**Kick-off: small toy quadcopter**

We need a small radio-controlled toy quadcopter for our brand. A contract manufacturer will build it, and we will sell it and its spares to teenagers and first-time pilots. They fly in living rooms and, on calm dry days, in gardens. They crash often, and most returns in this class are for one broken part.

**Volume and price**
- 100,000 a year.
- 8 euros ex works for the flying unit, without battery pack, handset and charger.

**Fixed interfaces**
- Our existing battery pack: one lithium polymer cell, 3.7 V, 500 mAh, 42 × 25 × 7.5 mm. It has its own protection board and a two-pole plug of 2.5 mm pitch, good for 3 A continuous.
- Our four-channel 2.4 GHz handset. The link must pass EN 300 328 and reach 50 m in the open.

**Targets**
- Ready to fly, it goes in a gift box of 340 × 340 × 70 mm inside, with propellers fitted and free to turn.
- Flying mass 75 g with the pack.
- Nine minutes of mixed flying on a charge, at a mean draw of 11 W or less.
- Full thrust at least 1.4 times the weight at 3.7 V.
- Each rotor position bears 0.5 N of lift, gusts included.
- It survives a 1 m fall onto a hard floor.

**Use and service**
- The pack changes without tools.
- With one small screwdriver and no soldering, a parent can change a propeller, a motor or a whole arm.
- The pilot can tell front from rear at a glance, by day and at dusk.
- The look is a beetle with two lit eyes.

No rain protection, camera or payload is needed. Processes and suppliers are open.

## Design

## What the pack allows

The pack holds 3.7 V × 0.5 Ah = 1.85 Wh. At 11 W that lasts 10 minutes, so nine minutes leaves little over. Hover has to stay well under 11 W.

At 75 g each rotor lifts 0.184 N. My pieces add up to about 88 g, so I size the drive for 0.216 N. Large, slow propellers need the least power for this. I take 140 mm propellers on a 160 mm square of shafts. Neighbouring discs clear each other by 20 mm, and the swept square is 300 mm, inside the 340 mm box.

## Drive, arms and shell: what was weighed

| Choice | Option | At the brief's limits | Result |
|---|---|---|---|
| Drive | Brushed motor, 55 mm propeller, direct | Ideal power rises by 140/55 = 2.5; less 10% gear loss, hover takes about 20 W, or 5.6 min | Loses |
| | Same motor, 140 mm propeller, direct | Hover needs 3.7 A; with leads, switch and shunt (1.15 ohm in all) the motor stalls at 3.2 A | Cannot hover |
| | Brushless, direct | Works, but needs four three-phase controllers | Loses on cost |
| | Brushed motor, 6 : 1 spur stage | Hover about 8.6 W | Chosen |
| Arms | Moulded with the frame, 3 mm solid ABS | Rotor tilts 5° under 0.5 N | Loses |
| | The same, 6 mm | Stiff enough; 1.7 g for the free 45 mm against 0.35 g, and a break costs the frame | Loses |
| | Carbon tube, 3 mm square | Tilts 0.15° | Chosen |
| Canopy | Moulded ABS, 1 mm | 2.2 times the mass | Loses |
| | Formed PVC, 0.35 mm | | Chosen |

## Torque at one rotor

The motor is a 7 × 20 mm coreless type: 3.7 V, 50,000 rpm unloaded, 1 ohm. It gives 0.69 mN·m per ampere above its 0.1 A idle current. Through 6 : 1 at 90%:

| State | Rotor speed | Needed | Motor current |
|---|---|---|---|
| Hover | 3,790 rpm | 2.46 mN·m | 0.76 A |
| Full throttle, 3.7 V | 4,650 rpm | 3.7 mN·m | 1.1 A |
| Full throttle, full cell | 5,100 rpm | 4.5 mN·m | 1.3 A |

The controller holds each motor to 2 A, where 7 mN·m is available. In hover a motor takes 1.64 V of back-EMF plus 0.87 V across the 1.15 ohm of motor, leads, switch and shunt, at 0.76 A. That is 7.6 W for four, and about 8.6 W with board, lamps and losses.

## The gear stage and its shaft

Module 0.3 with 11 and 66 teeth puts the motor 11.55 mm from the rotor shaft. At the 2 A limit the tooth force is 7 / 9.9 = 0.71 N. On 2 mm of face that is about 6 MPa at the pinion's root (form factor 0.2). The backlash is 0.1 mm. If the centres come 0.1 mm too close, 0.1 − 2 × 0.1 × tan 20° = 0.03 mm remains.

The 1.96 mm shaft runs in two bronze bushes, 19.8 mm apart between centres. Its head carries the gear, and lift presses the gear's hub up against the lower bush, so no press fit carries the lift. A collar above the upper bush keeps the shaft in when the propeller is off. The rotor floats 0.6 mm, and the 4.7 mm pinion covers the gear at both ends of that travel.

A flat at the shaft's tip drives the propeller. A 1 mm screw lies across the hub in a notch of the shaft. The notch leaves 1.48 mm of the diameter, while a cross hole would take out its middle.

## One pod for all four corners

Each pod holds the motor, both bushes and the arm, and is also the foot. A guard runs round the upper part of the gear's teeth with 1.6 mm of air, and three legs lead down to a curved floor rail. The same moulding fits every corner, so one mould serves all. Two short pegs stand out from the top of the column.

The guard alone would leave the gears open above, below and, over 1.1 mm or more of their teeth, to the side, where they could pick up hair. So a roof in the pod closes them above. A cup with a 0.6 mm wall, glued in from below, closes the rest and leaves the gear 0.9 mm of air.

The motor pushes in from above, pinion first, and a snap-in clip closes over it. Its two 0.8 mm leads run side by side through the tube's 2 mm bore.

## Arms that come off with their plugs

Under 0.5 N the tube sees 0.5 × 86 = 43 N·mm at the clamp's mouth. With a section modulus of 3.6 mm³ that is 12 MPa. Each clamp is slit sideways by 1.1 mm, so the leads pass in sideways and the arm changes with its plug on. The clamp's screw stands outside the board's edge, within reach of a screwdriver.

## Pack below, board above

The pack slides in from behind under the frame's deck. Its top lies at 27.3 mm, under the canopy's rim at 28.5 mm, so the canopy stays on. Two foam pads press the pack back against a latch in the tray with about 1.8 N.

The 35 mm board sits on four silicone dampers, because it carries the gyro. It holds the motor switches, the radio and a 30 mm wire aerial, a quarter wave at 2.4 GHz. Two keyholes in the frame grip the power leads and take the pull.

## Pieces and processes at 100,000 a year

| Piece | Material | Process | What it asks of the shape |
|---|---|---|---|
| Centre frame | ABS | Injection moulding | Clamp seats open along the arms, for four slides |
| Pod | ABS | Injection moulding | Halves part on the arm's upright plane; seats open up, down or along the arm |
| Motor clip, battery tray | ABS | Injection moulding | Springs formed in one with the part |
| Gear cover | ABS | Injection moulding | A cup that widens toward its mouth |
| Main gear, spacer | Acetal | Injection moulding | Gate away from the gear's thrust face |
| Pinion | PA6 | Injection moulding | Crush ribs in the bore |
| Propellers, two hands | PP | Injection moulding | Blade edges 0.4 mm, where the mould parts |
| Canopy | PVC sheet | Vacuum forming, trimmed and pierced | No undercuts in the formed shape |
| Rotor shaft | Steel 23MnB4 | Cold heading, knurl rolling, milling of flat and notch, hardening, grinding, plating | A shallow round head, 3 × 0.7 mm |
| Damper | Silicone | Rubber moulding | Parts along its axis |
| Battery pad | Foam | Die cutting | Flat |
| Board | FR4 | Etched and reflowed; sockets and leads soldered in holes | All components on top |

Bought: motors in both hands, carbon tubes, bushes, screws, plugs and 3 mm lamps.

## Assembly and service

1. Stick the pads in the frame and screw on the tray.
2. Build each arm on the bench: tube, bushes, gear and shaft, collar, gear cover, motor, clip.
3. Push the arms into their clamps and tighten them.
4. Screw down the board and plug in the motors and the lamps' leads.
5. Fit the propellers, red in front and black behind.
6. Glue the eyes and the tail lamp into the canopy and snap it over the four tubes.
7. Slide in the pack and join its plug.

The canopy comes off when its skirts are spread.

## Check against the brief

- **Box 340 × 340 × 70 mm:** met, 300 × 300 × 61 mm with the rotors at the top of their float.
- **Mass 75 g:** missed, about 88 g. Full thrust carries 1.3 / 1.4 = 0.93 N, or 94 g. That leaves at most 6 g for propeller guards and motor plugs, which are still to be weighed, and less if the guards cost thrust. Will the buyer take up to 94 g?
- **Nine minutes:** to be tested; 10 minutes at 11 W.
- **Mean 11 W:** to be tested; hover is about 8.6 W, or 8.6 × (94 / 88)^1.5 = 9.5 W at 94 g.
- **Thrust 1.4 times the weight:** to be tested; 4 × 0.325 N / 0.86 N = 1.5, or 1.3 / 0.92 = 1.4 at 94 g, with nothing left for the thrust that the guards cost.
- **0.5 N a rotor:** tube at 12 MPa; propeller and its screw, glue joint, pod and clamp to be tested.
- **1 m fall:** to be tested.
- **Pack without tools:** met; about 3 N on the latch's tab.
- **Spares:** met in part. Propeller and arm change without soldering and with one screwdriver. Recesses that grow with the screw would ask for two, so the propeller's 1 mm screw and the clamp's 1.7 mm screw both have a cross recess PH00. Missed for a motor alone, whose two crimps must be drawn from the plug housing. Each motor must get a 2 A plug at its pod, for which room has to be found.
- **Front and rear:** met by day, by the red front propellers. At dusk to be tested. The lit eyes show from the front only, so a lamp that stands 3.5 mm out of the canopy's back marks the rear. It is green, as red stands for the front.
- **Beetle look:** met.
- **50 m and EN 300 328:** to be tested with the buyer's handset. Its radio protocol has to be asked of the buyer, and the board's radio matched to it.
- **8 euros:** not costed; pieces, moulds and labour have to be priced before release. Brushed motors, one pod mould and the formed canopy serve it.

Trade-offs, and what must change:
- Full throttle on a full cell draws 5.2 A through a 3 A plug. The controller holds it to 3 A rms over any 10 s, which allows about 1.7 s of full throttle with hover for the rest, or about 1.2 s at 94 g, where hover draws 2.6 A.
- Missed: the propellers have no guards. Each must get one, within the 20 mm that the box leaves on each side and clear of the canopy's way up, which runs close past the discs. Its hold on the pod in a crash and its mass have to be worked out; the loss of thrust has to be tested.
- The gear covers take one more mould. They are glued in, so a stripped gear or a bent rotor shaft costs the arm.
- Pulling the pack's plug is the only hard stop. The controller also stops all motors when the throttle is closed, or when the link has been lost for 0.5 s, so that no hand need reach past turning propellers.

The model that follows has no propeller guards and no motor plugs at the pods yet. Both hold up its release, as do the costing and the buyer's answers on mass and radio protocol.

design.py (build123d, millimetres) builds the pieces and their assembly, and ends with product, the parts list, where each made piece names the folder of its shop programs. Its other words: bodies: what moves as one, the first standing still; joins: how the copies of a body hold; joints: a tree, each at 0 in the pose drawn; flexible: thin and springy; couples: gears, screws, belts and cables; cables: drawn only; order: each copy with the way it comes from, and how far; show: about six seconds of the product at work; limbs: a latch, tab or flap that bends as part of its piece; yearly: how many are made in a year; spec: the ratings, loads, sizes and flows of such a product; drives: what moves each axis; balances: it walks, flies, swims or balances. Part 1 of 2:

FILE: design.py
"""Geared toy quadcopter with a beetle canopy. The nose points to -y; the drone's left side is +x."""
import functools
import math
from itertools import accumulate

from build123d import *


# ---- Layout
SHAFT_PITCH = 160
ARM = SHAFT_PITCH / math.sqrt(2)  # from the middle to a rotor shaft
ARMS = {"front right": 225, "front left": 315, "rear left": 45, "rear right": 135}
SPINS = (1, -1, 1, -1)  # of the four rotors: 1 is anticlockwise from above
BLADE_ANGLES = (-26, 59, 143, 40)
DRAFT = 1
# A moulded seat is SEAT_PLAY larger than what it takes, and grips with crush ribs that stand RIB_PRESS smaller
SEAT_PLAY, RIB_PRESS, CRUSH_RIB = 0.1, 0.1, 0.3
LEAD_IN = 0.4
SEAT = 3  # depth of the ring round the motor's nose

# ---- Booms
BOOM, BOOM_R = 3, 0.3
BOOM_BORE = 2
BOOM_Z = 33
BOOM_START = 11  # from the middle
BOOM_LENGTH = 72
BOOM_SEAT = BOOM + SEAT_PLAY  # in the pod the play is the glue's bond line
LEAD_WAY = 1.8  # in the moulded seats; it keeps the leads off the tube's cut ends
BOOM_END = BOOM_START + BOOM_LENGTH - ARM  # along the pod's x

# ---- Gear stage
MODULE = 0.3
PINION_TEETH, GEAR_TEETH = 11, 66
PRESSURE_ANGLE = 20
SHIFT = 0.3  # the pinion's profile is shifted out, the gear's in
BACKLASH, DEDENDUM = 0.1, 1.45  # the mesh bears centres that are 0.1 off; the backlash comes off the gear
RATIO = GEAR_TEETH / PINION_TEETH
MOTOR_X = -MODULE * (PINION_TEETH + GEAR_TEETH) / 2
GEAR_Z, GEAR_FACE = 19.6, 2
GEAR_RIM_R, GEAR_WEB = 8.2, 1
GEAR_HUB_D, GEAR_HUB_Z, GEAR_BORE = 4.4, 17, 2
GEAR_WINDOWS, GEAR_SPOKE, GEAR_WINDOW_R = 6, 1.4, (3.6, 7.2)
PINION_Z, PINION_FACE = 19.3, 4.7

# ---- Motor: coreless 7 x 20
MOTOR_D, MOTOR_L = 7, 20
MOTOR_Z = 25.7  # its front face, which looks down
MOTOR_SHAFT_D, MOTOR_SHAFT_OUT = 1, 5.2
MOTOR_NOSE_D, MOTOR_NOSE = 2.5, 0.5
MOTOR_CAP, MOTOR_CAP_SUNK = 1.5, 0.3
MOTOR_LEADS = 2.2  # between the two leads
MOTOR_TOP = MOTOR_Z + MOTOR_L

# ---- Rotor shaft and its bearings
SHAFT_D, SHAFT_L = 2, 38
SHAFT_PLAY = 0.04
JOURNAL_D = SHAFT_D - SHAFT_PLAY  # it slips through the gear's bore
SHAFT_HEAD_D, SHAFT_HEAD = 3, 0.7
SHAFT_Z = GEAR_HUB_Z - SHAFT_HEAD
SHAFT_TOP = SHAFT_Z + SHAFT_L
KNURL_D, KNURL_Z = 2.05, (17.6, 21.6)  # over its crests; it stretches the gear's bore by 2.5%
FLAT_X, FLAT_L, NOTCH = 0.5, 2.7, 1.3  # the flat at the tip drives the propeller, and its screw lies in the notch under it
BUSH_D, BUSH_L = 5, 2
END_PLAY = 0.6
SPACER_D, SPACER_L = 4.2, 1.1
CROSS_Z = 49.5  # the propeller's screw, a cotter: it cuts its thread in the hub before, beside and behind the shaft, whose notch backs it
CROSS_D, CROSS_PITCH, CROSS_L, CROSS_PILOT = 1, 0.25, 3, 0.8
CROSS_X = FLAT_X + CROSS_D / 2
CROSS_HEAD_D, CROSS_HEAD, CROSS_SEAT = 1.7, 0.5, 1.4
RECESS, RECESS_DEPTH = 1, 0.3  # the same in the propellers' and the clamps' screws, for one screwdriver

# ---- Pod: origin on the floor under the rotor, x outward along the boom
POD_WALL, CAGE_WALL = 1.1, 1.5
GUARD_R, GUARD_TAIL_R, GUARD_TOP, GUARD_LOW = 13.2, 5, 25.6, 20.7
CAGE_DRAFT = 0.8
RAIL_R, RAIL_EDGE, RAIL_TOP, RAIL_BLEND = 15.2, 1.1, 2.8, 4
LEG_BACK = ((2.8, -1), (2.3, 6), (0.7, 12), (-2.7, 17), (-8, 20.4), (-17.5, 24.2))  # x, z: the legs' inner edge
LEG_FRONT = (6.3, 2.2)  # x of the window's edge at the rail and at the guard
STRUT, WINDOW_R = 3, 1.8
SPOKE, SPOKE_Z = 1.2, 22.8
BOSS_D, BOSS_BORE = 7, 3
COVER_Z, COVER_WALL = 15.1, 0.6  # the gear cover, a cup that is glued into the cage from below
COLUMN_WINDOW, COLUMN_LOW, COLUMN_HIGH, COLUMN_TOP = 4.2, 27.2, 40.7, 44.6
WEB, POST_X = 2.2, 3.7
GUSSET_X, GUSSET_Z, GUSSET_Y = 10, 32, 6.3
PEG_D, PEG_Y, PEG_Z = 2.7, 7.5, 43.1
CRADLE_D, CRADLE_TOP, CRADLE_FLOOR, CRADLE_HOLE = 9.4, 44, 1, 4.8
CRADLE_WINDOW, CRADLE_WINDOW_X, CRADLE_WINDOW_Z = 4.6, MOTOR_X + 0.7, (MOTOR_Z + SEAT, 40.7)
CRADLE_RIBS = (22, 130, 230, 338)  # on the two posts
SOCKET_W, SOCKET_R = 5.6, 0.6
SOCKET_TIP, SOCKET_ROOT, SOCKET_TOP, SOCKET_LOW = -41.5, -15.5, 39.3, 27.2
SOCKET_KNEES = (-32.5, -30)  # x where the top and the underside turn toward the tip
SOCKET_CORE_X = -37.5  # the socket is open below from here on, so that the leads' turn into the boom lies bare
POCKET_X, POCKET_W, POCKET_Z, LEDGE = (-23, -17.6), 3.2, 35.6, 0.9  # the leads' way up, the clip's seat, and the ledge for its barb

# ---- Motor clip
HOOD_W, HOOD, HOOD_EDGE = 5, 1.2, 0.3
HOOD_BACK, HOOD_LEAN, HOOD_TOP, HOOD_NOSE, HOOD_R = -23.5, 1.5, 50.1, -10.4, 2.4
HOOD_FOOT, HOOD_FOOT_EDGE, HOOD_BEAD_D, HOOD_BEAD = 1.4, 0.5, 1.6, 0.4  # the blend into the socket, and the bead across the nose
CLIP_WEB, CLIP_TOE = 1.2, -13.4
CLIP_LEG, CLIP_SLIT, CLIP_ROOT, CLIP_BARB, CLIP_PLAY = 1, 1, 43, 0.7, 0.2  # the springy leg
CLIP_HEEL_X = MOTOR_X - CRADLE_D / 2 - SEAT_PLAY / 2  # above the leg's root the web bears on the cradle, so that a push on the hood doesn't bend the leg

# ---- Propeller: blades along x, leading edge toward +y, for anticlockwise turning
HUB_D, HUB_Z, HUB_TOP, HUB_R = 5, COLUMN_TOP + SPACER_L, 60.4, 1.2
HUB_CORE_D, HUB_ROOF = 1.1, 1.6
# x, then y and z of the leading edge, the same of the trailing edge, camber, thickness
BLADE_ROWS = ((-0.2, 1.6, 58.8, -1.6, 58.2, 0, 2.8), (2.5, 4.2, 59.3, -2.8, 58, 0.2, 2.5), (5, 6.5, 59.6, -4.9, 57.4, 0.5, 1.9), (7, 6.7, 59.6, -6.7, 56.8, 0.6, 1.7),
              (13, 6.5, 59.6, -11.9, 54.4, 1.1, 1.4), (15, 6.4, 59.6, -12.9, 53.9, 1.2, 1.3), (18, 6.4, 59.5, -12.5, 54, 1.2, 1.3), (42, 5.7, 58.8, -9.2, 54.8, 0.8, 1.1),
              (67, 5.1, 58.1, -5.7, 55.7, 0.4, 0.9), (69, 4.6, 57.9, -5, 55.9, 0.3, 0.9), (70, 3.2, 57.7, -3.6, 56.2, 0.2, 0.7))
BLADE_SECTIONS, BLADE_POINTS = 56, 9
BLADE_EDGE = 0.4  # what the round nose and the thin tail of the aerofoil end in; the mould parts there

# ---- Canopy
CANOPY_WALL, CANOPY_RIM, CANOPY_BASE = 0.35, 28.5, 24
# y, then half width and height over CANOPY_BASE of the shoulders and of the crown, and the depth of the crease between them
CANOPY_ROWS = ((-54.5, 2, 2, 2.5, 3, 0), (-52, 7, 7, 7.5, 9.5, 0), (-47, 14, 12.5, 12.5, 16.5, 0), (-40, 20.5, 19, 16.5, 21.5, 0.3),
               (-30, 25, 24.5, 19, 25.5, 0.8), (-15, 27, 28, 20, 29.5, 0.8), (0, 27.5, 28.5, 20, 31.5, 0.6),
               (15, 26, 27.5, 20, 30, 0.4), (30, 21, 22.5, 18, 26, 0), (45, 15, 16.5, 14, 20.5, 0),
               (60, 10, 10.5, 8, 14.5, 0), (70, 4.5, 7, 4, 11.5, 0), (82, 1.2, 4, 1.3, 9.5, 0))
CANOPY_FULLNESS, CANOPY_BLEND, CANOPY_SECTIONS = (3.5, 2), 60, 30
CREASE_X, CREASE_W = 13, 2.2  # it runs back from the inner corner of each eye
# y, half width and height of the skirt, which steps out of the flanks
SKIRT_ROWS = ((-39, 18, 7), (-34, 24, 11.5), (-28, 27.5, 15), (-15, 30, 19), (0, 30.5, 20.5), (15, 29, 18.5), (30, 24, 13), (45, 17, 9), (57, 8, 6))
SKIRT_FULLNESS, SKIRT_LEAN = 5, 2
COCKPIT_ROWS = ((-47.9, 2, 38), (-47.4, 3, 41), (-45.3, 5.5, 44.2), (-41, 8.5, 47.5), (-36, 10, 49.7), (-27, 11.5, 52.3), (-15, 11, 54.7), (-7, 9, 55.8), (0, 5, 55.8), (5, 3, 54.4))  # y, radius, top
VENT_D, VENT_Y, VENT_Z = 1, -17, 54  # the pinhole in the cockpit
STING_Y, STING_RAKE = 73, 26
EYE = (15.9, -38.4, 37.7)
EYE_YAW, EYE_TILT = 14, 11
EYE_EDGE = ((-6, 10), (-4, 0), (-1.4, -4), (5, -5.6), (14, -6.2))  # the recess's inner and lower edge, about the lamp
LAMP_D, LAMP_FLANGE_D, LAMP_FLANGE, LAMP_L, LAMP_LEGS, LAMP_PITCH = 3, 3.8, 1, 4.2, 4, 2.54  # T-1 lamp
LAMP_HOLE = 3.1
TAIL_SECTION, TAIL_SUNK = 22, 0.3  # the canopy's section that bears the tail lamp, whose flange sits deeper because the crown is round
BIGHT_AT, BIGHT_R, BIGHT_Z = (9.5, -27), 4, (35.6, 41.2)  # one turn of slack in each lamp's leads
KEYHOLE_D = 4.2
# A keyhole's mouth is a second hole, set away from the flank, so that only the springy skirt keeps a barb under the boom. Spreading the skirt lets go
MOUTH_D, MOUTH_ASIDE, MOUTH_Z = 5, 0.6, 29.4
KEYHOLE_FROM, KEYHOLE_TO = 30, 42  # along a boom

# ---- Centre frame and battery
FRAME_WALL = 1.1
# Each boom is pinched in a clamp that is slit toward the flank. The leads go in through the slit, so an arm is fitted and changed with its plug on.
CLAMP_H, CLAMP_SLIT = BOOM + 0.04, 1.1
CLAMP_X, CLAMP_Y = (BOOM_START - FRAME_WALL, BOOM_START + 16), (-3.3, 2.7)
DECK_TOP = BOOM_Z - CLAMP_H / 2
DECK_Z = DECK_TOP - FRAME_WALL
CLAMP_TOP = BOOM_Z + CLAMP_H / 2 + 1.4
LUG_D, LUG_Y, LUG_LOW = 4, 3.5, 28
LUG_X = CLAMP_X[1] - LUG_D / 2
TAPPING_D, TAPPING_L, TAPPING_HEAD_D, TAPPING_HEAD, TAPPING_PILOT, TAPPING_CLEAR, TAPPING_PITCH = 1.7, 7, 3.2, 1.4, 1.35, 1.9, 0.6
RIB, RIB_TOP = 1.6, 38.4  # across the deck, from post to post
CELL_W, CELL_L, CELL_T, CELL_Z, CELL_FRONT, CELL_TAPE = 25, 42, 7.5, 19.8, -16, 4
CELL_REAR = CELL_FRONT + CELL_L
PAD, PAD_T, PAD_SQUEEZE = 6, 3, 1  # soft open-cell polyurethane, 25 kPa at this squeeze: the two press the cell back against the latch with 2 N
BAY_W, BAY_H, BAY_WALL, BAY_REAR, BAY_LEAD_IN = 26, 8.3, 1.4, 20, 0.7  # the cell has room to swell, and passes under the canopy's rim
BAY_FRONT = CELL_FRONT - PAD_T + PAD_SQUEEZE
FINGER_NOTCH = 12  # between the two stops and in the tray: a finger pushes the cell out here
ROOF_RAIL_X, ROOF_RAIL, ROOF_RAMP = 9, 1, 3.5
DECK_X, DECK_FRONT, DECK_REAR, DECK_R = BAY_W / 2 + BAY_WALL, BAY_FRONT - BAY_WALL, 31, 1
DECK_WINDOW = (14, 12, 22.5)  # width, length, y
TRAY_T, TRAY_FRONT, TRAY_SCREW_X, TRAY_SCREW_Y, TRAY_BOSS_D = 1.4, -12, 15.3, 6, 3.8
LATCH_W, LATCH_ROOT, LATCH_SLIT, LATCH_BARB, LATCH_LAND, LATCH_RAMP, LATCH_TAB = 12, 8, 1.2, 1.5, 1, 20, 8  # 3 N on the tab draw the barb down
POST_XY, POST_D, POST_TOP, POST_PILOT, POST_DEPTH = 14.3, 3.8, 39.6, 1.1, 3.9
# Two keyholes in an ear of the deck squeeze the power leads by 19% along their depth, and take the pull on them
GRIP_X, GRIP_Y, GRIP_EAR, GRIP_D, GRIP_NECK, GRIP_DEPTH = -16.2, (28.6, 25.8), 2.2, 1.05, 0.8, 4.5

# ---- Board and what plugs into it
BOARD, BOARD_T, BOARD_R, BOARD_HOLE = 35, 0.8, 2, 3.2
DAMPER_D, DAMPER_LIP, DAMPER_SQUEEZE = 4.4, 1, 0.2
SCREW_D, SCREW_PITCH, SCREW_L, SCREW_HEAD_D, SCREW_HEAD = 1.4, 0.45, 3.4, 4.2, 1
SHOULDER_D, SHOULDER_L = 2.2, BOARD_T + 2 * (DAMPER_LIP - DAMPER_SQUEEZE)  # the screw's shoulder seats on the post
BOARD_Z = POST_TOP + DAMPER_LIP - DAMPER_SQUEEZE
BOARD_TOP = BOARD_Z + BOARD_T
# For the eyes and the tail lamp, Molex PicoBlade, 1.25 mm pitch, 1 A: header 53048-0210 and housing 51021-0200
PIN_PITCH, PIN_D, PIN_HOLE = 1.25, 0.32, 0.5
HEADER_W, HEADER_H, HEADER_BACK, HEADER_MOUTH = 4.25, 3.5, 1.05, 4.45
PLUG_W, PLUG_H, PLUG_IN, PLUG_OUT, PLUG_KEY, PLUG_PRESS = 3.3, 2.4, 3, 1, 0.5, 0.03
HEADER_R = BOARD / 2 - HEADER_MOUTH  # from the board's middle to the pins
LAMP_HEADER_X = 7.5
# For the motors, JST EH, 2.5 mm pitch, 3 A: header S2B-EH and housing EHR-2
EH_PITCH, EH_PIN_D, EH_HOLE = 2.5, 0.7, 1
EH_W, EH_H, EH_BACK, EH_MOUTH = 7.5, 4.2, 1.5, 6.7
EH_PLUG_W, EH_PLUG_H, EH_PLUG_IN, EH_PLUG_OUT = 6, 3, 4.5, 2
EH_X, EH_Y = 13, 7.9  # from the board's middle to the pins
POWER_PADS, POWER_HOLE = ((-7, 15.2), (-7, 10.6)), 1.15  # plus and minus
AERIAL_PAD, AERIAL_HOLE, AERIAL_L = (0, -15.6), 0.6, 30
# JST RCY, 2.5 mm pitch
RCY_PITCH, RCY_W, RCY_H, RCY_L, RCY_NOSE_W, RCY_NOSE_H, RCY_NOSE, RCY_GRIP = 2.5, 7, 4, 15, 5.4, 2.6, 7, 6
RCY_AT = (0, 41, 24.5)
THIN_LEAD, POWER_LEAD, LEAD_BEND = 0.8, 1.3, 2.5

UP = (Align.CENTER, Align.CENTER, Align.MIN)
DOWN = (Align.CENTER, Align.CENTER, Align.MAX)


def tan(degrees):
    return math.tan(math.radians(degrees))


def polar(r, radians):
    return r * math.cos(radians), r * math.sin(radians)


def ribbed_seat(d, mouth, end, ribs=range(0, 360, 60)):
    """The room for a round part along z: a bore with crush ribs at the given angles, and a lead-in at its mouth."""
    way = math.copysign(1, end - mouth)
    with BuildPart() as seat:
        with BuildSketch(Plane.XY.offset(mouth)):
            Circle((d + SEAT_PLAY) / 2)
            with Locations(*[Rot(0, 0, angle) for angle in ribs]):
                Rectangle(d, CRUSH_RIB, align=(Align.MIN, Align.CENTER), mode=Mode.SUBTRACT)
            Circle((d - RIB_PRESS) / 2)
        extrude(amount=end - mouth)
        with Locations(Plane((0, 0, mouth), x_dir=(1, 0, 0), z_dir=(0, 0, way))):
            Cone(d / 2 + LEAD_IN / 2, d / 2 - RIB_PRESS, LEAD_IN, align=UP)
    return seat.part


# ---------------------------------------------------------------- Canopy
def eased(rows, count):
    """Rows at even steps, on curves that pass through the given ones and never overshoot them."""
    steps = [math.hypot(b[0] - a[0], max(abs(v - u) for u, v in zip(a[1:], b[1:]))) for a, b in zip(rows, rows[1:])]
    rates = [[(v - u) / h for u, v in zip(a, b)] for a, b, h in zip(rows, rows[1:], steps)]
    slopes = [rates[0], *([2 * p * q / (p + q) if p * q > 0 else 0 for p, q in zip(a, b)] for a, b in zip(rates, rates[1:])), rates[-1]]
    out = []
    for i in range(count):
        s, k = i * sum(steps) / (count - 1), 0
        while k < len(steps) - 1 and s > steps[k]:
            s, k = s - steps[k], k + 1
        t, h = s / steps[k], steps[k]
        out.append([(1 + 2 * t) * (1 - t) ** 2 * a + t * (1 - t) ** 2 * h * p + t * t * (3 - 2 * t) * b + t * t * (t - 1) * h * q
                    for a, b, p, q in zip(rows[k], rows[k + 1], slopes[k], slopes[k + 1])])
    return out


def arch(points):
    return Face(Wire([Edge.make_spline(points, parameters=list(range(len(points)))), Edge.make_line(points[-1], points[0])]))


def canopy_section(y, sizes, crease, inset, spans=48):
    """The outline across the canopy: shoulders and crown, blended into one arch, with a crease at each side of the crown."""
    lobes = [(w - inset, h - inset, n) for w, h, n in zip(sizes[::2], sizes[1::2], CANOPY_FULLNESS)]
    points = []
    for k in range(spans + 1):
        c, s = polar(1, k * math.pi / spans)
        r = sum((abs(c / w) ** n + abs(s / h) ** n) ** (-CANOPY_BLEND / n) for w, h, n in lobes) ** (1 / CANOPY_BLEND)
        points.append(Vector(r * c, y, CANOPY_BASE + r * s - crease * s * math.exp(-((abs(r * c) - CREASE_X) / CREASE_W) ** 2)))
    return arch(points)


def skirt_section(y, width, height, spans=24):
    """The outline across the skirt: nearly square, with sides that lean in. Its foot lies a little under the canopy's."""
    points = []
    for k in range(spans + 1):
        c, s = polar(1, k * math.pi / spans)
        r = (abs(c) ** SKIRT_FULLNESS + abs(s) ** SKIRT_FULLNESS) ** (-1 / SKIRT_FULLNESS)
        rise = r * s * (height + 1)
        points.append(Vector(r * c * (width - rise * tan(SKIRT_LEAN)), y, CANOPY_BASE - 1 + rise))
    return arch(points)


def eye_plane(side):
    """The back of an eye's recess: z points out along the lamp, x toward the drone's left."""
    x, y, z = EYE
    out = Vector(side * tan(EYE_YAW), -1, tan(EYE_TILT))
    return Plane((side * x, y, z), x_dir=(1, side * tan(EYE_YAW), 0), z_dir=out)


def tail_plane():
    """Where the tail lamp stands on the crown's slope: z points out along the lamp, x toward the drone's left."""
    before, at, after = eased(CANOPY_ROWS, CANOPY_SECTIONS)[TAIL_SECTION - 1:TAIL_SECTION + 2]
    return Plane((0, at[0], CANOPY_BASE + at[4]), x_dir=(1, 0, 0), z_dir=(0, before[4] - after[4], after[0] - before[0]))


def eye_recess(side, inset):
    """The scoop in which an eye sits; it opens forward and inward. With inset, it is that much larger."""
    edge = [Vector(a, b) for a, b in EYE_EDGE]
    along = [(edge[min(k + 1, len(edge) - 1)] - edge[max(k - 1, 0)]).normalized() for k in range(len(edge))]
    edge = [(side * (p.X + inset * t.Y), p.Y - inset * t.X) for p, t in zip(edge, along)]
    back, way = eye_plane(side), Vector(-side * tan(EYE_YAW), -1, -tan(EYE_TILT / 2))
    with BuildPart() as recess:
        with BuildSketch(Plane(back.origin - way * inset / way.dot(back.z_dir), back.x_dir, back.z_dir)):
            with BuildLine():
                Spline(*edge)
                Polyline(edge[-1], (edge[-1][0], edge[0][1]), edge[0])
            make_face()
        extrude(amount=20, dir=way)
    return recess.part


@functools.cache
def canopy_body(inset=0.0):
    """The canopy as a solid that reaches below its rim; with inset, the room inside it."""
    nose, tail = CANOPY_ROWS[0][0], CANOPY_ROWS[-1][0]
    drawn_in = lambda y: y + inset * (nose + tail - 2 * y) / (tail - nose)
    with BuildPart() as body:
        loft([canopy_section(drawn_in(y), sizes, crease, inset) for y, *sizes, crease in eased(CANOPY_ROWS, CANOPY_SECTIONS)])
        loft([skirt_section(y, width - inset, height - inset) for y, width, height in eased(SKIRT_ROWS, 16)])
        loft([Plane((0, y + inset / 2, top - r), x_dir=(0, 0, -1), z_dir=(0, 1, 0)) * Face(Wire.make_circle(r - inset)) for y, r, top in eased(COCKPIT_ROWS, 24)])
        for side in (1, -1):
            add(eye_recess(side, inset), mode=Mode.SUBTRACT)
    return body.part


def keyhole(angle):
    """The two holes that overlap in a keyhole, seen along its boom: how far to the left, how high, and the diameter."""
    return (0, BOOM_Z, KEYHOLE_D), (-flank(angle) * MOUTH_ASIDE, MOUTH_Z, MOUTH_D)


@functools.cache
def make_canopy():
    with BuildPart() as canopy:
        add(canopy_body())
        split(bisect_by=Plane.XY.offset(CANOPY_RIM))
        add(canopy_body(CANOPY_WALL), mode=Mode.SUBTRACT)
        split(bisect_by=Plane((0, STING_Y, CANOPY_RIM), z_dir=(0, -tan(STING_RAKE), 1)))  # the rim rises to the point of the sting
        for place in (eye_plane(1), eye_plane(-1), tail_plane()):
            with Locations(place):
                Cylinder(LAMP_HOLE / 2, 4 * CANOPY_WALL, mode=Mode.SUBTRACT)
        with Locations((0, VENT_Y, VENT_Z)):
            Cylinder(VENT_D / 2, 4 * VENT_D, mode=Mode.SUBTRACT)
        for angle in ARMS.values():  # keyholes that snap over the booms
            with BuildSketch(Plane.YZ.rotated((0, 0, angle)).offset(KEYHOLE_FROM)):
                for y, z, d in keyhole(angle):
                    with Locations((y, z)):
                        Circle(d / 2)
            extrude(amount=KEYHOLE_TO - KEYHOLE_FROM, mode=Mode.SUBTRACT)
    return canopy.part


# ---------------------------------------------------------------- Pod
def guard_outline(grow):
    """The gear guard from above: an egg round the gear and the pinion."""
    big, small = GUARD_R + grow, GUARD_TAIL_R + grow
    turn = math.acos((small - big) / -MOTOR_X)
    (bx, by), (sx, sy) = polar(big, turn), polar(small, turn)
    with BuildSketch() as egg:
        with BuildLine():
            ThreePointArc((bx, -by), (big, 0), (bx, by))
            Line((bx, by), (MOTOR_X + sx, sy))
            ThreePointArc((MOTOR_X + sx, sy), (MOTOR_X - small, 0), (MOTOR_X + sx, -sy))
            Line((MOTOR_X + sx, -sy), (bx, -by))
        make_face()
    return egg.sketch.face()


@functools.cache
def cage_body(inset=0.0):
    """The cage as a solid, wider at the floor, with a roof that falls away from the parting; with inset, the room inside it."""
    with BuildPart() as cage:
        extrude(guard_outline(GUARD_TOP * tan(CAGE_DRAFT) - inset), amount=GUARD_TOP + 1, dir=(0, 0, 1), taper=CAGE_DRAFT)
        for side in (1, -1):
            split(bisect_by=Plane((0, 0, GUARD_TOP), z_dir=(0, side * tan(DRAFT), 1)), keep=Keep.BOTTOM)
    return cage.part


def cage_room():
    """The room inside the cage, up to the roof over the gears, which lies level with the cradle's floor."""
    with BuildPart() as room:
        add(cage_body(CAGE_WALL))
        split(bisect_by=Plane.XY.offset(MOTOR_Z - CRADLE_FLOOR), keep=Keep.BOTTOM)
    return room.part


def upright_prism(x0, x1, width, z0, z1, taper=0.0):
    """A block across the pod's parting, from z0 to z1, that narrows by taper on its way."""
    with BuildPart() as block:
        with BuildSketch(Plane.XY.offset(z0)):
            with Locations(((x0 + x1) / 2, 0)):
                Rectangle(x1 - x0, width)
        extrude(amount=z1 - z0, taper=taper)
    return block.part


def pod_upper_rooms():
    """What opens upward: the motor's seat, the upper bush's seat and the clip's pocket."""
    with BuildPart() as rooms:
        with Locations((MOTOR_X, 0, 0)):
            add(ribbed_seat(MOTOR_D, CRADLE_TOP, MOTOR_Z, CRADLE_RIBS))
        with Locations((MOTOR_X, 0, MOTOR_Z)):
            Cylinder(CRADLE_HOLE / 2, CRADLE_FLOOR, align=DOWN)
        add(bush_seat(COLUMN_TOP, COLUMN_HIGH))
        add(upright_prism(*POCKET_X, POCKET_W, POCKET_Z, SOCKET_TOP))
    return rooms.part


def bush_seat(mouth, through):
    """A bush's seat, and the shaft's hole behind it."""
    with BuildPart() as seat:
        add(ribbed_seat(BUSH_D, mouth, mouth + math.copysign(BUSH_L, through - mouth)))
        with Locations((0, 0, (mouth + through) / 2)):
            Cylinder(BOSS_BORE / 2, abs(through - mouth))
    return seat.part


def pod_lower_rooms():
    """What opens downward: the lower bush's seat, and the room in the socket, which passes under the boom's seat and rises behind it."""
    behind, grow = BOOM_END + POD_WALL, (POCKET_Z - SOCKET_LOW) * tan(0.6)
    with BuildPart() as rooms:
        for x0, x1, top in ((SOCKET_CORE_X, behind + 1, BOOM_Z - BOOM_SEAT / 2 - POD_WALL), (behind - grow, POCKET_X[0] - POD_WALL, SOCKET_TOP - POD_WALL),
                            (behind + 1, POCKET_X[1] + LEDGE + grow, POCKET_Z)):
            add(upright_prism(x0, x1, POCKET_W + 2 * grow, SOCKET_LOW, top, 0.6))
        add(bush_seat(SPOKE_Z, COLUMN_LOW))
    return rooms.part


def boom_seat(mouth, stop, through, height=BOOM_SEAT):
    """The square seat of a boom along x, which bears on its whole faces: a lead-in at the mouth, a shoulder at the stop, and the leads' way behind it."""
    with BuildPart() as seat:
        for x, size in ((mouth, BOOM + 1.5 * LEAD_IN), (mouth + math.copysign(LEAD_IN, stop - mouth), BOOM)):
            with BuildSketch(Plane.YZ.offset(x)):
                with Locations((0, BOOM_Z)):
                    Rectangle(size, size)
        loft(ruled=True)
        with BuildSketch(Plane.YZ.offset(mouth)):
            with Locations((0, BOOM_Z)):
                RectangleRounded(BOOM_SEAT, height, BOOM_R)
        extrude(amount=stop - mouth)
        with Locations(((stop + through) / 2, 0, BOOM_Z)):
            Box(abs(through - stop), LEAD_WAY, LEAD_WAY)
    return seat.part


def pod_boom_seat():
    return boom_seat(SOCKET_TIP, BOOM_END, BOOM_END + POD_WALL + 0.1)


def leg_cutters():
    """What is open on one side of the cage: the window between two legs, and all that lies behind the legs."""
    with BuildPart() as window:
        with BuildSketch(Plane.XZ.offset(STRUT / 2)) as outline:
            Polygon((LEG_FRONT[0], RAIL_TOP), (2 * RAIL_R, RAIL_TOP), (2 * RAIL_R, GUARD_LOW), (LEG_FRONT[1], GUARD_LOW), align=None)
            fillet(outline.vertices().sort_by(Axis.X)[:2], WINDOW_R)
        extrude(amount=RAIL_R, taper=-0.6)
        fillet(window.faces().sort_by(Axis.Y)[-1].edges().filter_by(Axis.X), WINDOW_R * 0.9)
    with BuildPart() as back:
        for y in (0, RAIL_R + 1):
            lift = y * tan(DRAFT)
            edge = [(x + lift, z + lift) for x, z in LEG_BACK]
            with BuildSketch(Plane.XZ.offset(y)):
                with BuildLine():
                    Spline(*edge)
                    Polyline(edge[-1], (edge[-1][0], edge[0][1]), edge[0])
                make_face()
        loft(ruled=True)
    return window.part, back.part


@functools.cache
def make_pod():
    floor_r = GUARD_R + GUARD_TOP * tan(CAGE_DRAFT)
    with BuildPart() as pod:
        # cage: gear guard, three legs and the floor rail
        add(cage_body())
        with BuildSketch(Plane.XZ):
            with BuildLine():
                Polyline((floor_r - 0.3, RAIL_BLEND), (floor_r - 0.3, 0), (RAIL_R, 0), (RAIL_R - 0.1, RAIL_EDGE))
                RadiusArc((RAIL_R - 0.1, RAIL_EDGE), (floor_r - 0.3, RAIL_BLEND), RAIL_BLEND)
            make_face()
        revolve(axis=Axis.Z)
        add(cage_room(), mode=Mode.SUBTRACT)
        for cutter in leg_cutters():
            add([cutter, cutter.mirror(Plane.XZ)], mode=Mode.SUBTRACT)
        # spokes
        with BuildPart() as spokes:
            with Locations((0, 0, SPOKE_Z)):
                Box(SPOKE, 2 * GUARD_R - POD_WALL, SEAT + 1, align=UP)
                Box(GUARD_R - POD_WALL / 2, SPOKE, SEAT + 1, align=(Align.MIN, Align.CENTER, Align.MIN))
            add(cage_body(), mode=Mode.INTERSECT)
        # column: two bosses, the outer post with its gusset, and the web to the cradle
        with Locations((0, 0, SPOKE_Z)):
            Cylinder(BOSS_D / 2, COLUMN_LOW - SPOKE_Z, align=UP)
        with Locations((0, 0, COLUMN_HIGH)):
            Cylinder(BOSS_D / 2, COLUMN_TOP - COLUMN_HIGH, align=UP)
        add(upright_prism(COLUMN_WINDOW / 2, POST_X, WEB, COLUMN_LOW - 1, COLUMN_HIGH + 1))
        add(upright_prism(MOTOR_X, -COLUMN_WINDOW / 2, WEB, MOTOR_Z - CRADLE_FLOOR, CRADLE_TOP - 0.5))
        for plane, reach, top in ((Plane.XZ, GUSSET_X, GUSSET_Z), (Plane.YZ, GUSSET_Y, COLUMN_LOW), (Plane.YZ.rotated((0, 0, 180)), GUSSET_Y, COLUMN_LOW)):
            with BuildSketch(plane):
                with BuildLine():
                    Polyline((BOSS_D / 2 - 0.2, top), (BOSS_D / 2 - 0.2, SPOKE_Z + 1), (reach, SPOKE_Z + 1), (reach, GUARD_TOP - 0.2))
                    RadiusArc((reach, GUARD_TOP - 0.2), (BOSS_D / 2 - 0.2, top), 2 * (reach - BOSS_D / 2))
                make_face()
            extrude(amount=SPOKE / 2, both=True)
        with BuildSketch(Plane.XZ):
            with Locations((0, PEG_Z)):
                Circle(PEG_D / 2)
        extrude(amount=PEG_Y, both=True, taper=DRAFT)
        # motor cradle and boom socket
        with Locations((MOTOR_X, 0, MOTOR_Z - CRADLE_FLOOR)):
            Cylinder(CRADLE_D / 2, CRADLE_TOP - MOTOR_Z + CRADLE_FLOOR, align=UP)
        with BuildSketch(Plane.XZ):
            with Locations((CRADLE_WINDOW_X, sum(CRADLE_WINDOW_Z) / 2)):
                RectangleRounded(CRADLE_WINDOW, CRADLE_WINDOW_Z[1] - CRADLE_WINDOW_Z[0], 0.6)
        extrude(amount=CRADLE_D, both=True, taper=-DRAFT, mode=Mode.SUBTRACT)
        with BuildPart() as socket:
            with BuildSketch(Plane.XZ):
                Polygon((SOCKET_TIP, BOOM_Z - SOCKET_W / 2), (SOCKET_KNEES[1], SOCKET_LOW), (SOCKET_ROOT + 1, SOCKET_LOW), (SOCKET_ROOT + 1, SOCKET_TOP),
                        (SOCKET_KNEES[0], SOCKET_TOP), (SOCKET_TIP, BOOM_Z + SOCKET_W / 2), align=None)
            extrude(amount=SOCKET_W / 2, both=True)
            fillet([edge for edge in socket.edges() if abs(edge.center().Y) > 1 and SOCKET_TIP + 1 < edge.center().X < SOCKET_ROOT], SOCKET_R)
        add([pod_upper_rooms(), pod_lower_rooms()], mode=Mode.SUBTRACT)
        add(pod_boom_seat(), mode=Mode.SUBTRACT)
    return pod.part


def make_gear_cover():
    """A cup in the cage that closes the gears below and at the side. Its notches rest against the spokes."""
    top = MOTOR_Z - CRADLE_FLOOR - SEAT_PLAY
    mouth = (GUARD_TOP - top) * tan(CAGE_DRAFT) - CAGE_WALL - SEAT_PLAY / 2
    outside, inside = ([Pos(0, 0, z) * guard_outline(mouth - inset - (top - z) * tan(0.6)) for z in (COVER_Z + inset, top)] for inset in (0, COVER_WALL))
    with BuildPart() as cover:
        loft(outside, ruled=True)
        loft(inside, ruled=True, mode=Mode.SUBTRACT)
        with Locations((0, 0, SPOKE_Z)):
            Box(SPOKE + 2 * SEAT_PLAY, 2 * GUARD_R, SEAT + 1, align=UP, mode=Mode.SUBTRACT)
            Box(GUARD_R, SPOKE + 2 * SEAT_PLAY, SEAT + 1, align=(Align.MIN, Align.CENTER, Align.MIN), mode=Mode.SUBTRACT)
    return cover.part


def make_motor_clip():
    back, front = POCKET_X[0] + SEAT_PLAY / 2, POCKET_X[1]
    under, barb, toe = HOOD_TOP - HOOD, POCKET_Z - CLIP_PLAY, MOTOR_TOP + CLIP_PLAY
    foot, shin = (HOOD_BACK - HOOD_FOOT, SOCKET_TOP + HOOD_FOOT_EDGE), (HOOD_BACK + HOOD_LEAN / 4, SOCKET_TOP + (HOOD_TOP - SOCKET_TOP) / 4)
    with BuildPart() as clip:
        with BuildSketch(Plane.XZ) as hood:
            with BuildLine():
                Polyline(foot, (foot[0], SOCKET_TOP), (HOOD_BACK + HOOD + 1, SOCKET_TOP), (HOOD_BACK + HOOD_LEAN + HOOD, under), (HOOD_NOSE - HOOD, under), (HOOD_NOSE - HOOD, under - 0.6),
                         (HOOD_NOSE, under - 0.6), (HOOD_NOSE, HOOD_TOP), (HOOD_BACK + HOOD_LEAN, HOOD_TOP), shin)
                TangentArc(shin, foot, tangent=(-HOOD_LEAN, SOCKET_TOP - HOOD_TOP))
            make_face()
            fillet(hood.vertices().group_by(Axis.Y)[-1].sort_by(Axis.X)[0], HOOD_R)
            fillet(hood.vertices().group_by(Axis.Y)[-1].sort_by(Axis.X)[-1], HOOD / 2)
            fillet(hood.vertices().filter_by_position(Axis.Y, under, under).sort_by(Axis.X)[0], HOOD_R - HOOD)
        extrude(amount=HOOD_W / 2, both=True)
        fillet([edge for edge in clip.edges() if abs(edge.center().Y) > 1 and edge.center().Z > foot[1]], HOOD_EDGE)
        with Locations(Plane.XZ.shift_origin((HOOD_NOSE - HOOD_BEAD_D / 2 - HOOD_EDGE, 0, HOOD_TOP + HOOD_BEAD - HOOD_BEAD_D / 2 + 0.05))):
            Cylinder(HOOD_BEAD_D / 2, HOOD_W - 2 * HOOD_EDGE - 0.2)
        with BuildSketch(Plane.XZ):  # the web: its heel stands at the cradle, its toe over the motor, and its leg's barb is pushed back from below to let go
            Polygon((back + 0.5, POCKET_Z), (front - CLIP_LEG, POCKET_Z), (front - CLIP_LEG, barb - 2), (front - 0.3, barb - 2), (front + CLIP_BARB, barb - 0.6), (front + CLIP_BARB, barb), (front, barb),
                    (front, CLIP_ROOT - 0.5), (CLIP_HEEL_X - LEAD_IN, CLIP_ROOT - 0.5), (CLIP_HEEL_X, CLIP_ROOT), (CLIP_HEEL_X, toe), (CLIP_TOE, toe), (HOOD_NOSE - HOOD, under + 0.1),
                    (HOOD_BACK + HOOD_LEAN + HOOD, under + 0.1), (back + 0.5, SOCKET_TOP), align=None)
            with Locations((front - CLIP_LEG - CLIP_SLIT / 2, CLIP_ROOT - CLIP_SLIT / 2)):
                Circle(CLIP_SLIT / 2, mode=Mode.SUBTRACT)
                Rectangle(CLIP_SLIT, CLIP_ROOT - CLIP_SLIT / 2 - POCKET_Z, align=(Align.CENTER, Align.MAX), mode=Mode.SUBTRACT)
        extrude(amount=CLIP_WEB / 2, both=True)
        tongue = upright_prism(back, back + 2 * HOOD, POCKET_W - SEAT_PLAY, POCKET_Z, SOCKET_TOP)
        add(tongue.chamfer(0.25, None, tongue.edges().group_by(Axis.Z)[0]))
    return clip.part


def make_boom():
    with BuildPart() as boom:
        with BuildSketch(Plane.YZ):
            RectangleRounded(BOOM, BOOM, BOOM_R)
            Rectangle(BOOM_BORE, BOOM_BORE, mode=Mode.SUBTRACT)
        extrude(amount=BOOM_LENGTH)
    return boom.part


# ---------------------------------------------------------------- Rotor
def blade_line(row, side):
    """Points across the blade from its leading edge back: side 1 is the upper face, -1 the lower. The aerofoil is thickest at a third of its chord."""
    x, lead_y, lead_z, trail_y, trail_z, camber, thickness = row
    points = []
    for k in range(BLADE_POINTS):
        s = (k / (BLADE_POINTS - 1)) ** 2
        half = (BLADE_EDGE + (thickness - BLADE_EDGE) * math.sqrt(27 * s) * (1 - s) / 2) / 2
        points.append(Vector(x, lead_y + s * (trail_y - lead_y), lead_z + s * (trail_z - lead_z) + 4 * camber * s * (1 - s) + side * half))
    return Edge.make_spline(points, parameters=list(range(BLADE_POINTS)))


def make_blade():
    with BuildPart() as blade:
        sections = []
        for row in eased(BLADE_ROWS, BLADE_SECTIONS):
            upper, lower = blade_line(row, 1), blade_line(row, -1)
            sections.append(Face(Wire([upper, Edge.make_line(upper @ 1, lower @ 1), lower, Edge.make_line(lower @ 0, upper @ 0)])))
        loft(sections)
    return blade.part


def hub_bore():
    """The shaft's seat in the hub, with a flat for the shaft's and a floor for its tip, and the core hole above it."""
    r, flat, ramp = SHAFT_D / 2, FLAT_X + SHAFT_PLAY / 2, SHAFT_TOP - FLAT_L + 0.2
    with BuildPart() as bore:
        with BuildSketch(Plane.XZ):
            Polygon((0, HUB_Z), (r + 0.2, HUB_Z), (r, HUB_Z + LEAD_IN), (r, SHAFT_TOP), (HUB_CORE_D / 2, SHAFT_TOP), (HUB_CORE_D / 2 - 0.05, HUB_TOP - HUB_ROOF), (0, HUB_TOP - HUB_ROOF), align=None)
        revolve(axis=Axis.Z)
        with BuildSketch(Plane.XZ):
            Polygon((r + 0.1, ramp), (r + 0.1, SHAFT_TOP), (flat, SHAFT_TOP), (flat, ramp + 2 * LEAD_IN), align=None)
        extrude(amount=r, both=True, mode=Mode.SUBTRACT)
    return bore.part


def cross_hole():
    """The screw's pilot, which passes beside the hub's axis, and its head's seat on the +y side."""
    with BuildPart() as hole:
        with Locations(Plane((CROSS_X, CROSS_SEAT, CROSS_Z), z_dir=(0, 1, 0))):
            Cylinder(CROSS_PILOT / 2, HUB_D, align=DOWN)
            Cylinder(CROSS_HEAD_D / 2 + 0.05, HUB_D - CROSS_SEAT, align=UP)
    return hole.part


@functools.cache
def make_propeller_ccw():
    with BuildPart() as propeller:
        with Locations((0, 0, HUB_Z)):  # the hub narrows downward, for draft
            Cone(HUB_D / 2 - (HUB_TOP - HUB_Z) * tan(0.6) / 2, HUB_D / 2 + (HUB_TOP - HUB_Z) * tan(0.6) / 2, HUB_TOP - HUB_Z, align=UP)
        fillet(propeller.edges().group_by(Axis.Z)[-1], HUB_R)
        with PolarLocations(0, 2):
            add(make_blade())
        add([hub_bore(), cross_hole()], mode=Mode.SUBTRACT)
    return propeller.part


def make_propeller_cw():
    with BuildPart() as propeller:
        add(make_propeller_ccw())
        mirror(about=Plane.YZ, mode=Mode.REPLACE)
    return propeller.part


def toothed_outline(teeth, shift, phase, backlash=0.0):
    """Involute teeth, radial under the base circle; one stands at phase, in pitches from +x."""
    pressure, pitch_r = math.radians(PRESSURE_ANGLE), MODULE * teeth / 2
    base_r, tip_r, root_r = pitch_r * math.cos(pressure), pitch_r + MODULE * (1 + shift), pitch_r - MODULE * (DEDENDUM - shift)
    involute = lambda a: math.tan(a) - a
    thickness = MODULE * (math.pi / 2 + 2 * shift * math.tan(pressure)) - backlash
    half = lambda r: thickness / (2 * pitch_r) + involute(pressure) - involute(math.acos(min(base_r / r, 1)))
    foot_r = max(base_r, root_r)
    with BuildSketch() as wheel:
        with BuildLine():
            for k in range(teeth):
                middle, step = (k + phase) * math.tau / teeth, math.tau / teeth
                rising, falling = ([polar(r, middle + way * half(r)) for r in (foot_r, (foot_r + tip_r) / 2, tip_r)] for way in (-1, 1))
                ThreePointArc(*rising)
                Line(rising[-1], falling[-1])
                ThreePointArc(*falling[::-1])
                gap = middle + half(foot_r), middle + step - half(foot_r)
                root = [polar(root_r, angle) for angle in gap] if root_r < foot_r else []
                Polyline(falling[0], *root, polar(foot_r, gap[1]))
        make_face()
    return wheel.sketch


@functools.cache
def make_main_gear():
    top, sunk = SPOKE_Z - END_PLAY, (GEAR_FACE - GEAR_WEB) / 2
    with BuildPart() as gear:
        with BuildSketch(Plane.XY.offset(GEAR_Z)):
            add(toothed_outline(GEAR_TEETH, -SHIFT, 0.5, BACKLASH))
            Circle(GEAR_RIM_R, mode=Mode.SUBTRACT)
        extrude(amount=GEAR_FACE)
        with BuildSketch(mode=Mode.PRIVATE) as windows:
            Circle(GEAR_WINDOW_R[1])
            Circle(GEAR_WINDOW_R[0], mode=Mode.SUBTRACT)
            with PolarLocations(GEAR_RIM_R / 2, GEAR_WINDOWS):
                Rectangle(GEAR_RIM_R, GEAR_SPOKE, mode=Mode.SUBTRACT)
            fillet(windows.vertices(), 0.6)
        with BuildSketch(Plane.XY.offset(GEAR_Z + sunk)):
            Circle(GEAR_RIM_R)
            add(windows.sketch, mode=Mode.SUBTRACT)
        extrude(amount=GEAR_WEB)
        with Locations((0, 0, GEAR_HUB_Z)):
            Cylinder(GEAR_HUB_D / 2, top - GEAR_HUB_Z, align=UP)
        Hole(GEAR_BORE / 2)  # the shaft's knurl cuts into it
        with Locations((0, 0, GEAR_HUB_Z)):
            Cone(GEAR_BORE / 2 + LEAD_IN / 2, GEAR_BORE / 2, LEAD_IN, align=UP, mode=Mode.SUBTRACT)
    return gear.part


def pinion_seat():
    return ribbed_seat(MOTOR_SHAFT_D, PINION_Z + PINION_FACE, PINION_Z, range(0, 360, 90))


def make_pinion():
    with BuildPart() as pinion:
        with BuildSketch(Plane.XY.offset(PINION_Z)):
            add(toothed_outline(PINION_TEETH, SHIFT, 0))
        extrude(amount=PINION_FACE)
        add(pinion_seat(), mode=Mode.SUBTRACT)
    return pinion.part


def shaft_profile(journal):
    """Half of the headed shaft, as radius and height: head, knurled seat, and the journal at the given diameter."""
    head, seat, r = SHAFT_Z + SHAFT_HEAD, KNURL_D / 2, journal / 2
    step = [(seat, KNURL_Z[1] - 0.2), (r, KNURL_Z[1])] if r < seat else []
    return [(0, SHAFT_Z), (SHAFT_HEAD_D / 2 - 0.2, SHAFT_Z), (SHAFT_HEAD_D / 2, SHAFT_Z + 0.2), (SHAFT_HEAD_D / 2, head), (seat + 0.15, head), (seat, head + 0.15), *step,
            (r, SHAFT_TOP - 0.3), (r - 0.15, SHAFT_TOP), (0, SHAFT_TOP)]


SHAFT_FLATS = ((CROSS_Z - NOTCH / 2, CROSS_Z + NOTCH / 2), (SHAFT_TOP - FLAT_L, SHAFT_TOP))


def make_rotor_shaft():
    with BuildPart() as shaft:
        with BuildSketch(Plane.XZ):
            Polygon(*shaft_profile(JOURNAL_D), align=None)
        revolve(axis=Axis.Z)
        for low, high in SHAFT_FLATS:
            with Locations((FLAT_X, 0, low)):
                Box(SHAFT_D, SHAFT_D, high - low, align=(Align.MIN, Align.CENTER, Align.MIN), mode=Mode.SUBTRACT)
    return shaft.part


def spacer_seat():
    return ribbed_seat(JOURNAL_D, 0, SPACER_L)


def make_spacer():
    """A collar that grips the shaft, which so stays in its bushes without a propeller."""
    with BuildPart() as spacer:
        Cylinder(SPACER_D / 2, SPACER_L, align=UP)
        add(spacer_seat(), mode=Mode.SUBTRACT)
    return spacer.part


def make_bush():
    with BuildPart() as bush:
        Cylinder(BUSH_D / 2, BUSH_L, align=UP)
        Hole(SHAFT_D / 2)
        chamfer(bush.edges().filter_by(GeomType.CIRCLE), 0.15)
    return bush.part


def pan_screw(d, length, head_d, head):
    """A thread-forming screw with a cross recess."""
    with BuildPart() as screw:
        Cylinder(head_d / 2, head, align=UP)
        fillet(screw.edges().group_by(Axis.Z)[-1], head / 3)
        with Locations((0, 0, head)):
            with PolarLocations(0, 2, angular_range=180):
                Box(RECESS, RECESS / 4, 2 * RECESS_DEPTH, mode=Mode.SUBTRACT)
        Cylinder(d / 2, length, align=DOWN)
        chamfer(screw.edges().group_by(Axis.Z)[0], d / 4)
    return screw.part


def make_propeller_screw():
    return pan_screw(CROSS_D, CROSS_L, CROSS_HEAD_D, CROSS_HEAD)


def make_frame_screw():
    return pan_screw(TAPPING_D, TAPPING_L, TAPPING_HEAD_D, TAPPING_HEAD)


# ---------------------------------------------------------------- Motor: front face on z = 0, shaft down
def make_motor_can():
    with BuildPart() as can:
        Cylinder(MOTOR_D / 2, MOTOR_L - MOTOR_CAP, align=UP)
        fillet(can.edges().group_by(Axis.Z)[0], 0.4)
        Cylinder(MOTOR_NOSE_D / 2, MOTOR_NOSE, align=DOWN)
        Hole(MOTOR_SHAFT_D / 2 + 0.03, MOTOR_L - 2 * MOTOR_CAP)
    return can.part


def make_motor_cap():
    with BuildPart() as cap:
        with Locations((0, 0, MOTOR_L)):
            Cylinder(MOTOR_D / 2 - 0.1, MOTOR_CAP, align=DOWN)
            Cylinder(MOTOR_D / 4, MOTOR_CAP_SUNK, align=DOWN, mode=Mode.SUBTRACT)
        chamfer(cap.faces().sort_by(Axis.Z)[-1].outer_wire().edges(), 0.3)
    return cap.part


def make_motor_shaft():
    with BuildPart() as shaft:
        with Locations((0, 0, -MOTOR_SHAFT_OUT)):
            Cylinder(MOTOR_SHAFT_D / 2, MOTOR_SHAFT_OUT + MOTOR_L - 2 * MOTOR_CAP - 0.1, align=UP)
        chamfer(shaft.edges().group_by(Axis.Z)[0], 0.1)
    return shaft.part


# ---------------------------------------------------------------- Centre frame
TRAY_SCREWS = [(x * TRAY_SCREW_X, y * TRAY_SCREW_Y) for x in (-1, 1) for y in (-1, 1)]


def flank(angle):
    """The side of a boom, seen along it, that looks toward the drone's flank: 1 is left."""
    return -round(math.sin(math.radians(2 * angle)))


def on_arm(shape, angle):
    """A shape drawn along x with the flank toward +y, on the arm at that angle."""
    return (shape if flank(angle) > 0 else shape.mirror(Plane.XZ)).rotate(Axis.Z, angle)


CLAMP_SCREWS = [Rot(0, 0, angle) * Pos(LUG_X, flank(angle) * LUG_Y, CLAMP_TOP) for angle in ARMS.values()]


def clamp_body():
    """A boom's clamp as a solid, with the lug for its screw."""
    with BuildPart() as clamp:
        with BuildSketch(Plane.XY.offset(DECK_Z)):
            with Locations((CLAMP_X[0], CLAMP_Y[0])):
                Rectangle(CLAMP_X[1] - CLAMP_X[0], CLAMP_Y[1] - CLAMP_Y[0], align=Align.MIN)
            with Locations((LUG_X, LUG_Y)):
                Circle(LUG_D / 2)
                Rectangle(LUG_D, LUG_Y, align=(Align.CENTER, Align.MAX))
        extrude(amount=CLAMP_TOP - DECK_Z, taper=DRAFT)
        with Locations((LUG_X, LUG_Y, DECK_Z)):
            Cone(LUG_D / 2 - 0.1, LUG_D / 2 - 0.05, DECK_Z - LUG_LOW, align=DOWN)
    return clamp.part


def clamp_room():
    """The boom's seat and the slit, which both open along the boom."""
    with BuildPart() as room:
        add(boom_seat(CLAMP_X[1], BOOM_START, CLAMP_X[0], CLAMP_H))
        with Locations((CLAMP_X[0], 0, BOOM_Z)):
            Box(CLAMP_X[1] - CLAMP_X[0], CLAMP_Y[1], CLAMP_SLIT, align=(Align.MIN, Align.MIN, Align.CENTER))
        with Locations((CLAMP_X[1], 0, BOOM_Z)):
            Box(LUG_D + 0.2, LUG_Y + LUG_D / 2, CLAMP_SLIT, align=(Align.MAX, Align.MIN, Align.CENTER))
    return room.part


def cored_hole(x, y, d, mouth, end):
    """An upright hole with draft, which has its diameter half way in."""
    grow = abs(end - mouth) * tan(0.6) / 2
    with BuildPart() as hole:
        with Locations(Plane((x, y, mouth), z_dir=(0, 0, end - mouth))):
            Cone(d / 2 + grow, d / 2 - grow, abs(end - mouth), align=UP)
    return hole.part


def clamp_pilot():
    return cored_hole(LUG_X, LUG_Y, TAPPING_PILOT, LUG_LOW, BOOM_Z - CLAMP_SLIT / 2)


def boss_cores():
    """The holes from above that meet the pilots of the tray's screws."""
    return [cored_hole(x, y, TAPPING_CLEAR, DECK_TOP, CELL_Z + TAPPING_L) for x, y in TRAY_SCREWS]

@functools.cache
def make_frame():
    with BuildPart() as frame:
        # deck, with the ear for the power leads
        with BuildSketch(Plane.XY.offset(DECK_Z)):
            with Locations((0, (DECK_FRONT + DECK_REAR) / 2)):
                RectangleRounded(2 * DECK_X, DECK_REAR - DECK_FRONT, DECK_R)
            with Locations((0, DECK_WINDOW[2])):
                RectangleRounded(*DECK_WINDOW[:2], 2 * DECK_R, mode=Mode.SUBTRACT)
        extrude(amount=FRAME_WALL)
        with BuildSketch(Plane.XY.offset(DECK_Z)):
            with Locations((GRIP_X, sum(GRIP_Y) / 2)):
                RectangleRounded(2 * GRIP_EAR, GRIP_Y[0] - GRIP_Y[1] + 2 * GRIP_EAR, DECK_R)
        extrude(amount=GRIP_DEPTH, taper=0.6)
        with BuildSketch(Plane.XY.offset(DECK_Z)):
            with Locations(*[(GRIP_X, y) for y in GRIP_Y]):
                Circle(GRIP_D / 2)
                Rectangle(GRIP_EAR + 1, GRIP_NECK, align=(Align.MAX, Align.CENTER))
        extrude(amount=GRIP_DEPTH, taper=-0.6, mode=Mode.SUBTRACT)
        with BuildSketch(Plane.XY.offset(DECK_TOP)):
            with GridLocations(0, 2 * POST_XY, 1, 2):
                Rectangle(2 * POST_XY, RIB)
        extrude(amount=RIB_TOP - DECK_TOP, taper=0.6)
        # the cell's bay: side walls that turn in as its stops, bosses for the tray, and two rails overhead with a ramp at the mouth
        with BuildSketch(Plane.XY.offset(DECK_Z)) as walls:
            Polygon((FINGER_NOTCH / 2, BAY_FRONT), (FINGER_NOTCH / 2, DECK_FRONT), (DECK_X, DECK_FRONT), (DECK_X, BAY_REAR), (BAY_W / 2 + BAY_LEAD_IN, BAY_REAR),
                    (BAY_W / 2, BAY_REAR - 2 * BAY_LEAD_IN), (BAY_W / 2, BAY_FRONT), align=None)
            fillet(walls.vertices().group_by(Axis.Y)[0].sort_by(Axis.X)[-1], DECK_R)
            mirror(about=Plane.YZ)
        extrude(amount=CELL_Z - DECK_Z, taper=0.6)
        with Locations(*[(x, y, CELL_Z) for x, y in TRAY_SCREWS]):
            Cone(TRAY_BOSS_D / 2, TRAY_BOSS_D / 2 + (DECK_Z - CELL_Z) * tan(0.6), DECK_Z - CELL_Z, align=UP)
        with Locations(*[(x, y, DECK_TOP) for x, y in TRAY_SCREWS]):
            Cylinder(TRAY_BOSS_D / 2 + (DECK_Z - CELL_Z) * tan(0.6), FRAME_WALL, align=DOWN)
        add([*boss_cores(), *(cored_hole(x, y, TAPPING_PILOT, CELL_Z, CELL_Z + TAPPING_L) for x, y in TRAY_SCREWS)], mode=Mode.SUBTRACT)
        for side in (1, -1):
            with BuildSketch(Plane.YZ.offset(side * ROOF_RAIL_X)):
                Polygon((DECK_FRONT + 0.5, DECK_Z), (DECK_FRONT + 0.5, CELL_Z + BAY_H), (DECK_REAR - ROOF_RAMP, CELL_Z + BAY_H), (DECK_REAR, DECK_Z), align=None)
            extrude(amount=ROOF_RAIL / 2, both=True)
        # the booms' clamps, with the board's posts on them
        for angle in ARMS.values():
            add(on_arm(clamp_body(), angle))
            add([on_arm(clamp_room(), angle), on_arm(clamp_pilot(), angle)], mode=Mode.SUBTRACT)
        with Locations(*CLAMP_SCREWS):
            Cylinder(TAPPING_CLEAR / 2, CLAMP_TOP - BOOM_Z, align=DOWN, mode=Mode.SUBTRACT)
        with BuildSketch(Plane.XY.offset(CLAMP_TOP)):
            with Locations(*POSTS):
                Circle(POST_D / 2)
        extrude(amount=POST_TOP - CLAMP_TOP, taper=DRAFT)
        add([cored_hole(x, y, POST_PILOT, POST_TOP, POST_TOP - POST_DEPTH) for x, y in POSTS], mode=Mode.SUBTRACT)
        with Locations(*[(x, y, POST_TOP) for x, y in POSTS]):
            Cone(POST_PILOT / 2, SCREW_D / 2 + 0.05, LEAD_IN / 2, align=DOWN, mode=Mode.SUBTRACT)
    return frame.part


def latch_underside():
    """y and z along the latch's underside, from the barb to the end of the tab, which falls away as the barb's ramp does."""
    knee, end = CELL_REAR + LATCH_LAND + LATCH_BARB / tan(LATCH_RAMP), CELL_REAR + LATCH_LAND + LATCH_TAB
    return (knee, CELL_Z - TRAY_T), (end, CELL_Z - TRAY_T - (end - knee) * tan(LATCH_RAMP))


def make_battery_tray():
    """The bay's floor, unbroken from its mouth on; a springy tongue cut out of it latches behind the cell."""
    low, (knee, tip) = CELL_Z - TRAY_T, latch_underside()
    with BuildPart() as tray:
        with BuildSketch(Plane.XY.offset(low)):
            with Locations((0, (TRAY_FRONT + BAY_REAR) / 2)):
                RectangleRounded(2 * DECK_X, BAY_REAR - TRAY_FRONT, DECK_R)
            RectangleRounded(2 * TRAY_SCREW_X + TRAY_BOSS_D + 0.6, 2 * TRAY_SCREW_Y + TRAY_BOSS_D + 0.6, TRAY_BOSS_D / 2)
            with Locations(*TRAY_SCREWS):
                Circle(TAPPING_CLEAR / 2, mode=Mode.SUBTRACT)
            with Locations((0, TRAY_FRONT)):
                SlotOverall(2 * FINGER_NOTCH, FINGER_NOTCH, rotation=90, mode=Mode.SUBTRACT)
            with Locations((0, BAY_REAR)):
                with GridLocations(LATCH_W + LATCH_SLIT, 0, 2, 1):
                    SlotOverall(2 * (BAY_REAR - LATCH_ROOT), LATCH_SLIT, rotation=90, mode=Mode.SUBTRACT)
        extrude(amount=TRAY_T)
        with BuildSketch(Plane.YZ):  # the floor's lead-in
            Polygon((BAY_REAR, CELL_Z), (BAY_REAR - 2 * BAY_LEAD_IN, CELL_Z), (BAY_REAR, CELL_Z - BAY_LEAD_IN), align=None)
        extrude(amount=DECK_X, both=True, mode=Mode.SUBTRACT)
        with BuildSketch(Plane.YZ):
            Polygon((LATCH_ROOT, low), knee, tip, (tip[0], tip[1] + TRAY_T), (CELL_REAR + LATCH_LAND, CELL_Z + LATCH_BARB), (CELL_REAR, CELL_Z + LATCH_BARB), (CELL_REAR, CELL_Z),
                    (LATCH_ROOT, CELL_Z), align=None)
        extrude(amount=LATCH_W / 2, both=True)
        with Locations(*[(side * (DECK_X + FRAME_WALL / 2), 0, CELL_Z) for side in (1, -1)]):  # two keys locate it between the frame's bosses
            Box(FRAME_WALL, 2 * TRAY_SCREW_Y - TRAY_BOSS_D - 2 * SEAT_PLAY, TRAY_T, align=UP)
    return tray.part


def make_battery_pad():
    with BuildPart() as pad:
        with BuildSketch():
            RectangleRounded(PAD, PAD, 1)
        extrude(amount=PAD_T)
    return pad.part


def make_cell():
    with BuildPart() as cell:
        Box(CELL_W, CELL_L - CELL_TAPE, CELL_T, align=(Align.CENTER, Align.MIN, Align.MIN))
        fillet(cell.edges().filter_by(Axis.Y), CELL_T / 4)
        chamfer(cell.faces().sort_by(Axis.Y)[0].edges(), 0.9)
    return cell.part


def make_cell_tape():
    with BuildPart() as tape:
        with Locations((0, CELL_L - CELL_TAPE, 0)):
            Box(CELL_W - 1.5, CELL_TAPE, CELL_T - 1, align=(Align.CENTER, Align.MIN, Align.MIN))
        fillet(tape.edges().filter_by(Axis.Y), CELL_T / 6)
    return tape.part


# ---------------------------------------------------------------- Board, plugs and lamps
POSTS = [(x * POST_XY, y * POST_XY) for x, y in ((-1, -1), (1, -1), (1, 1), (-1, 1))]
# x, y and the way a socket's mouth looks; the motors' stand in the order of the arms
MOTOR_HEADERS = [(math.copysign(EH_X, x), math.copysign(EH_Y, y), 0 if x > 0 else 180) for x, y in POSTS]
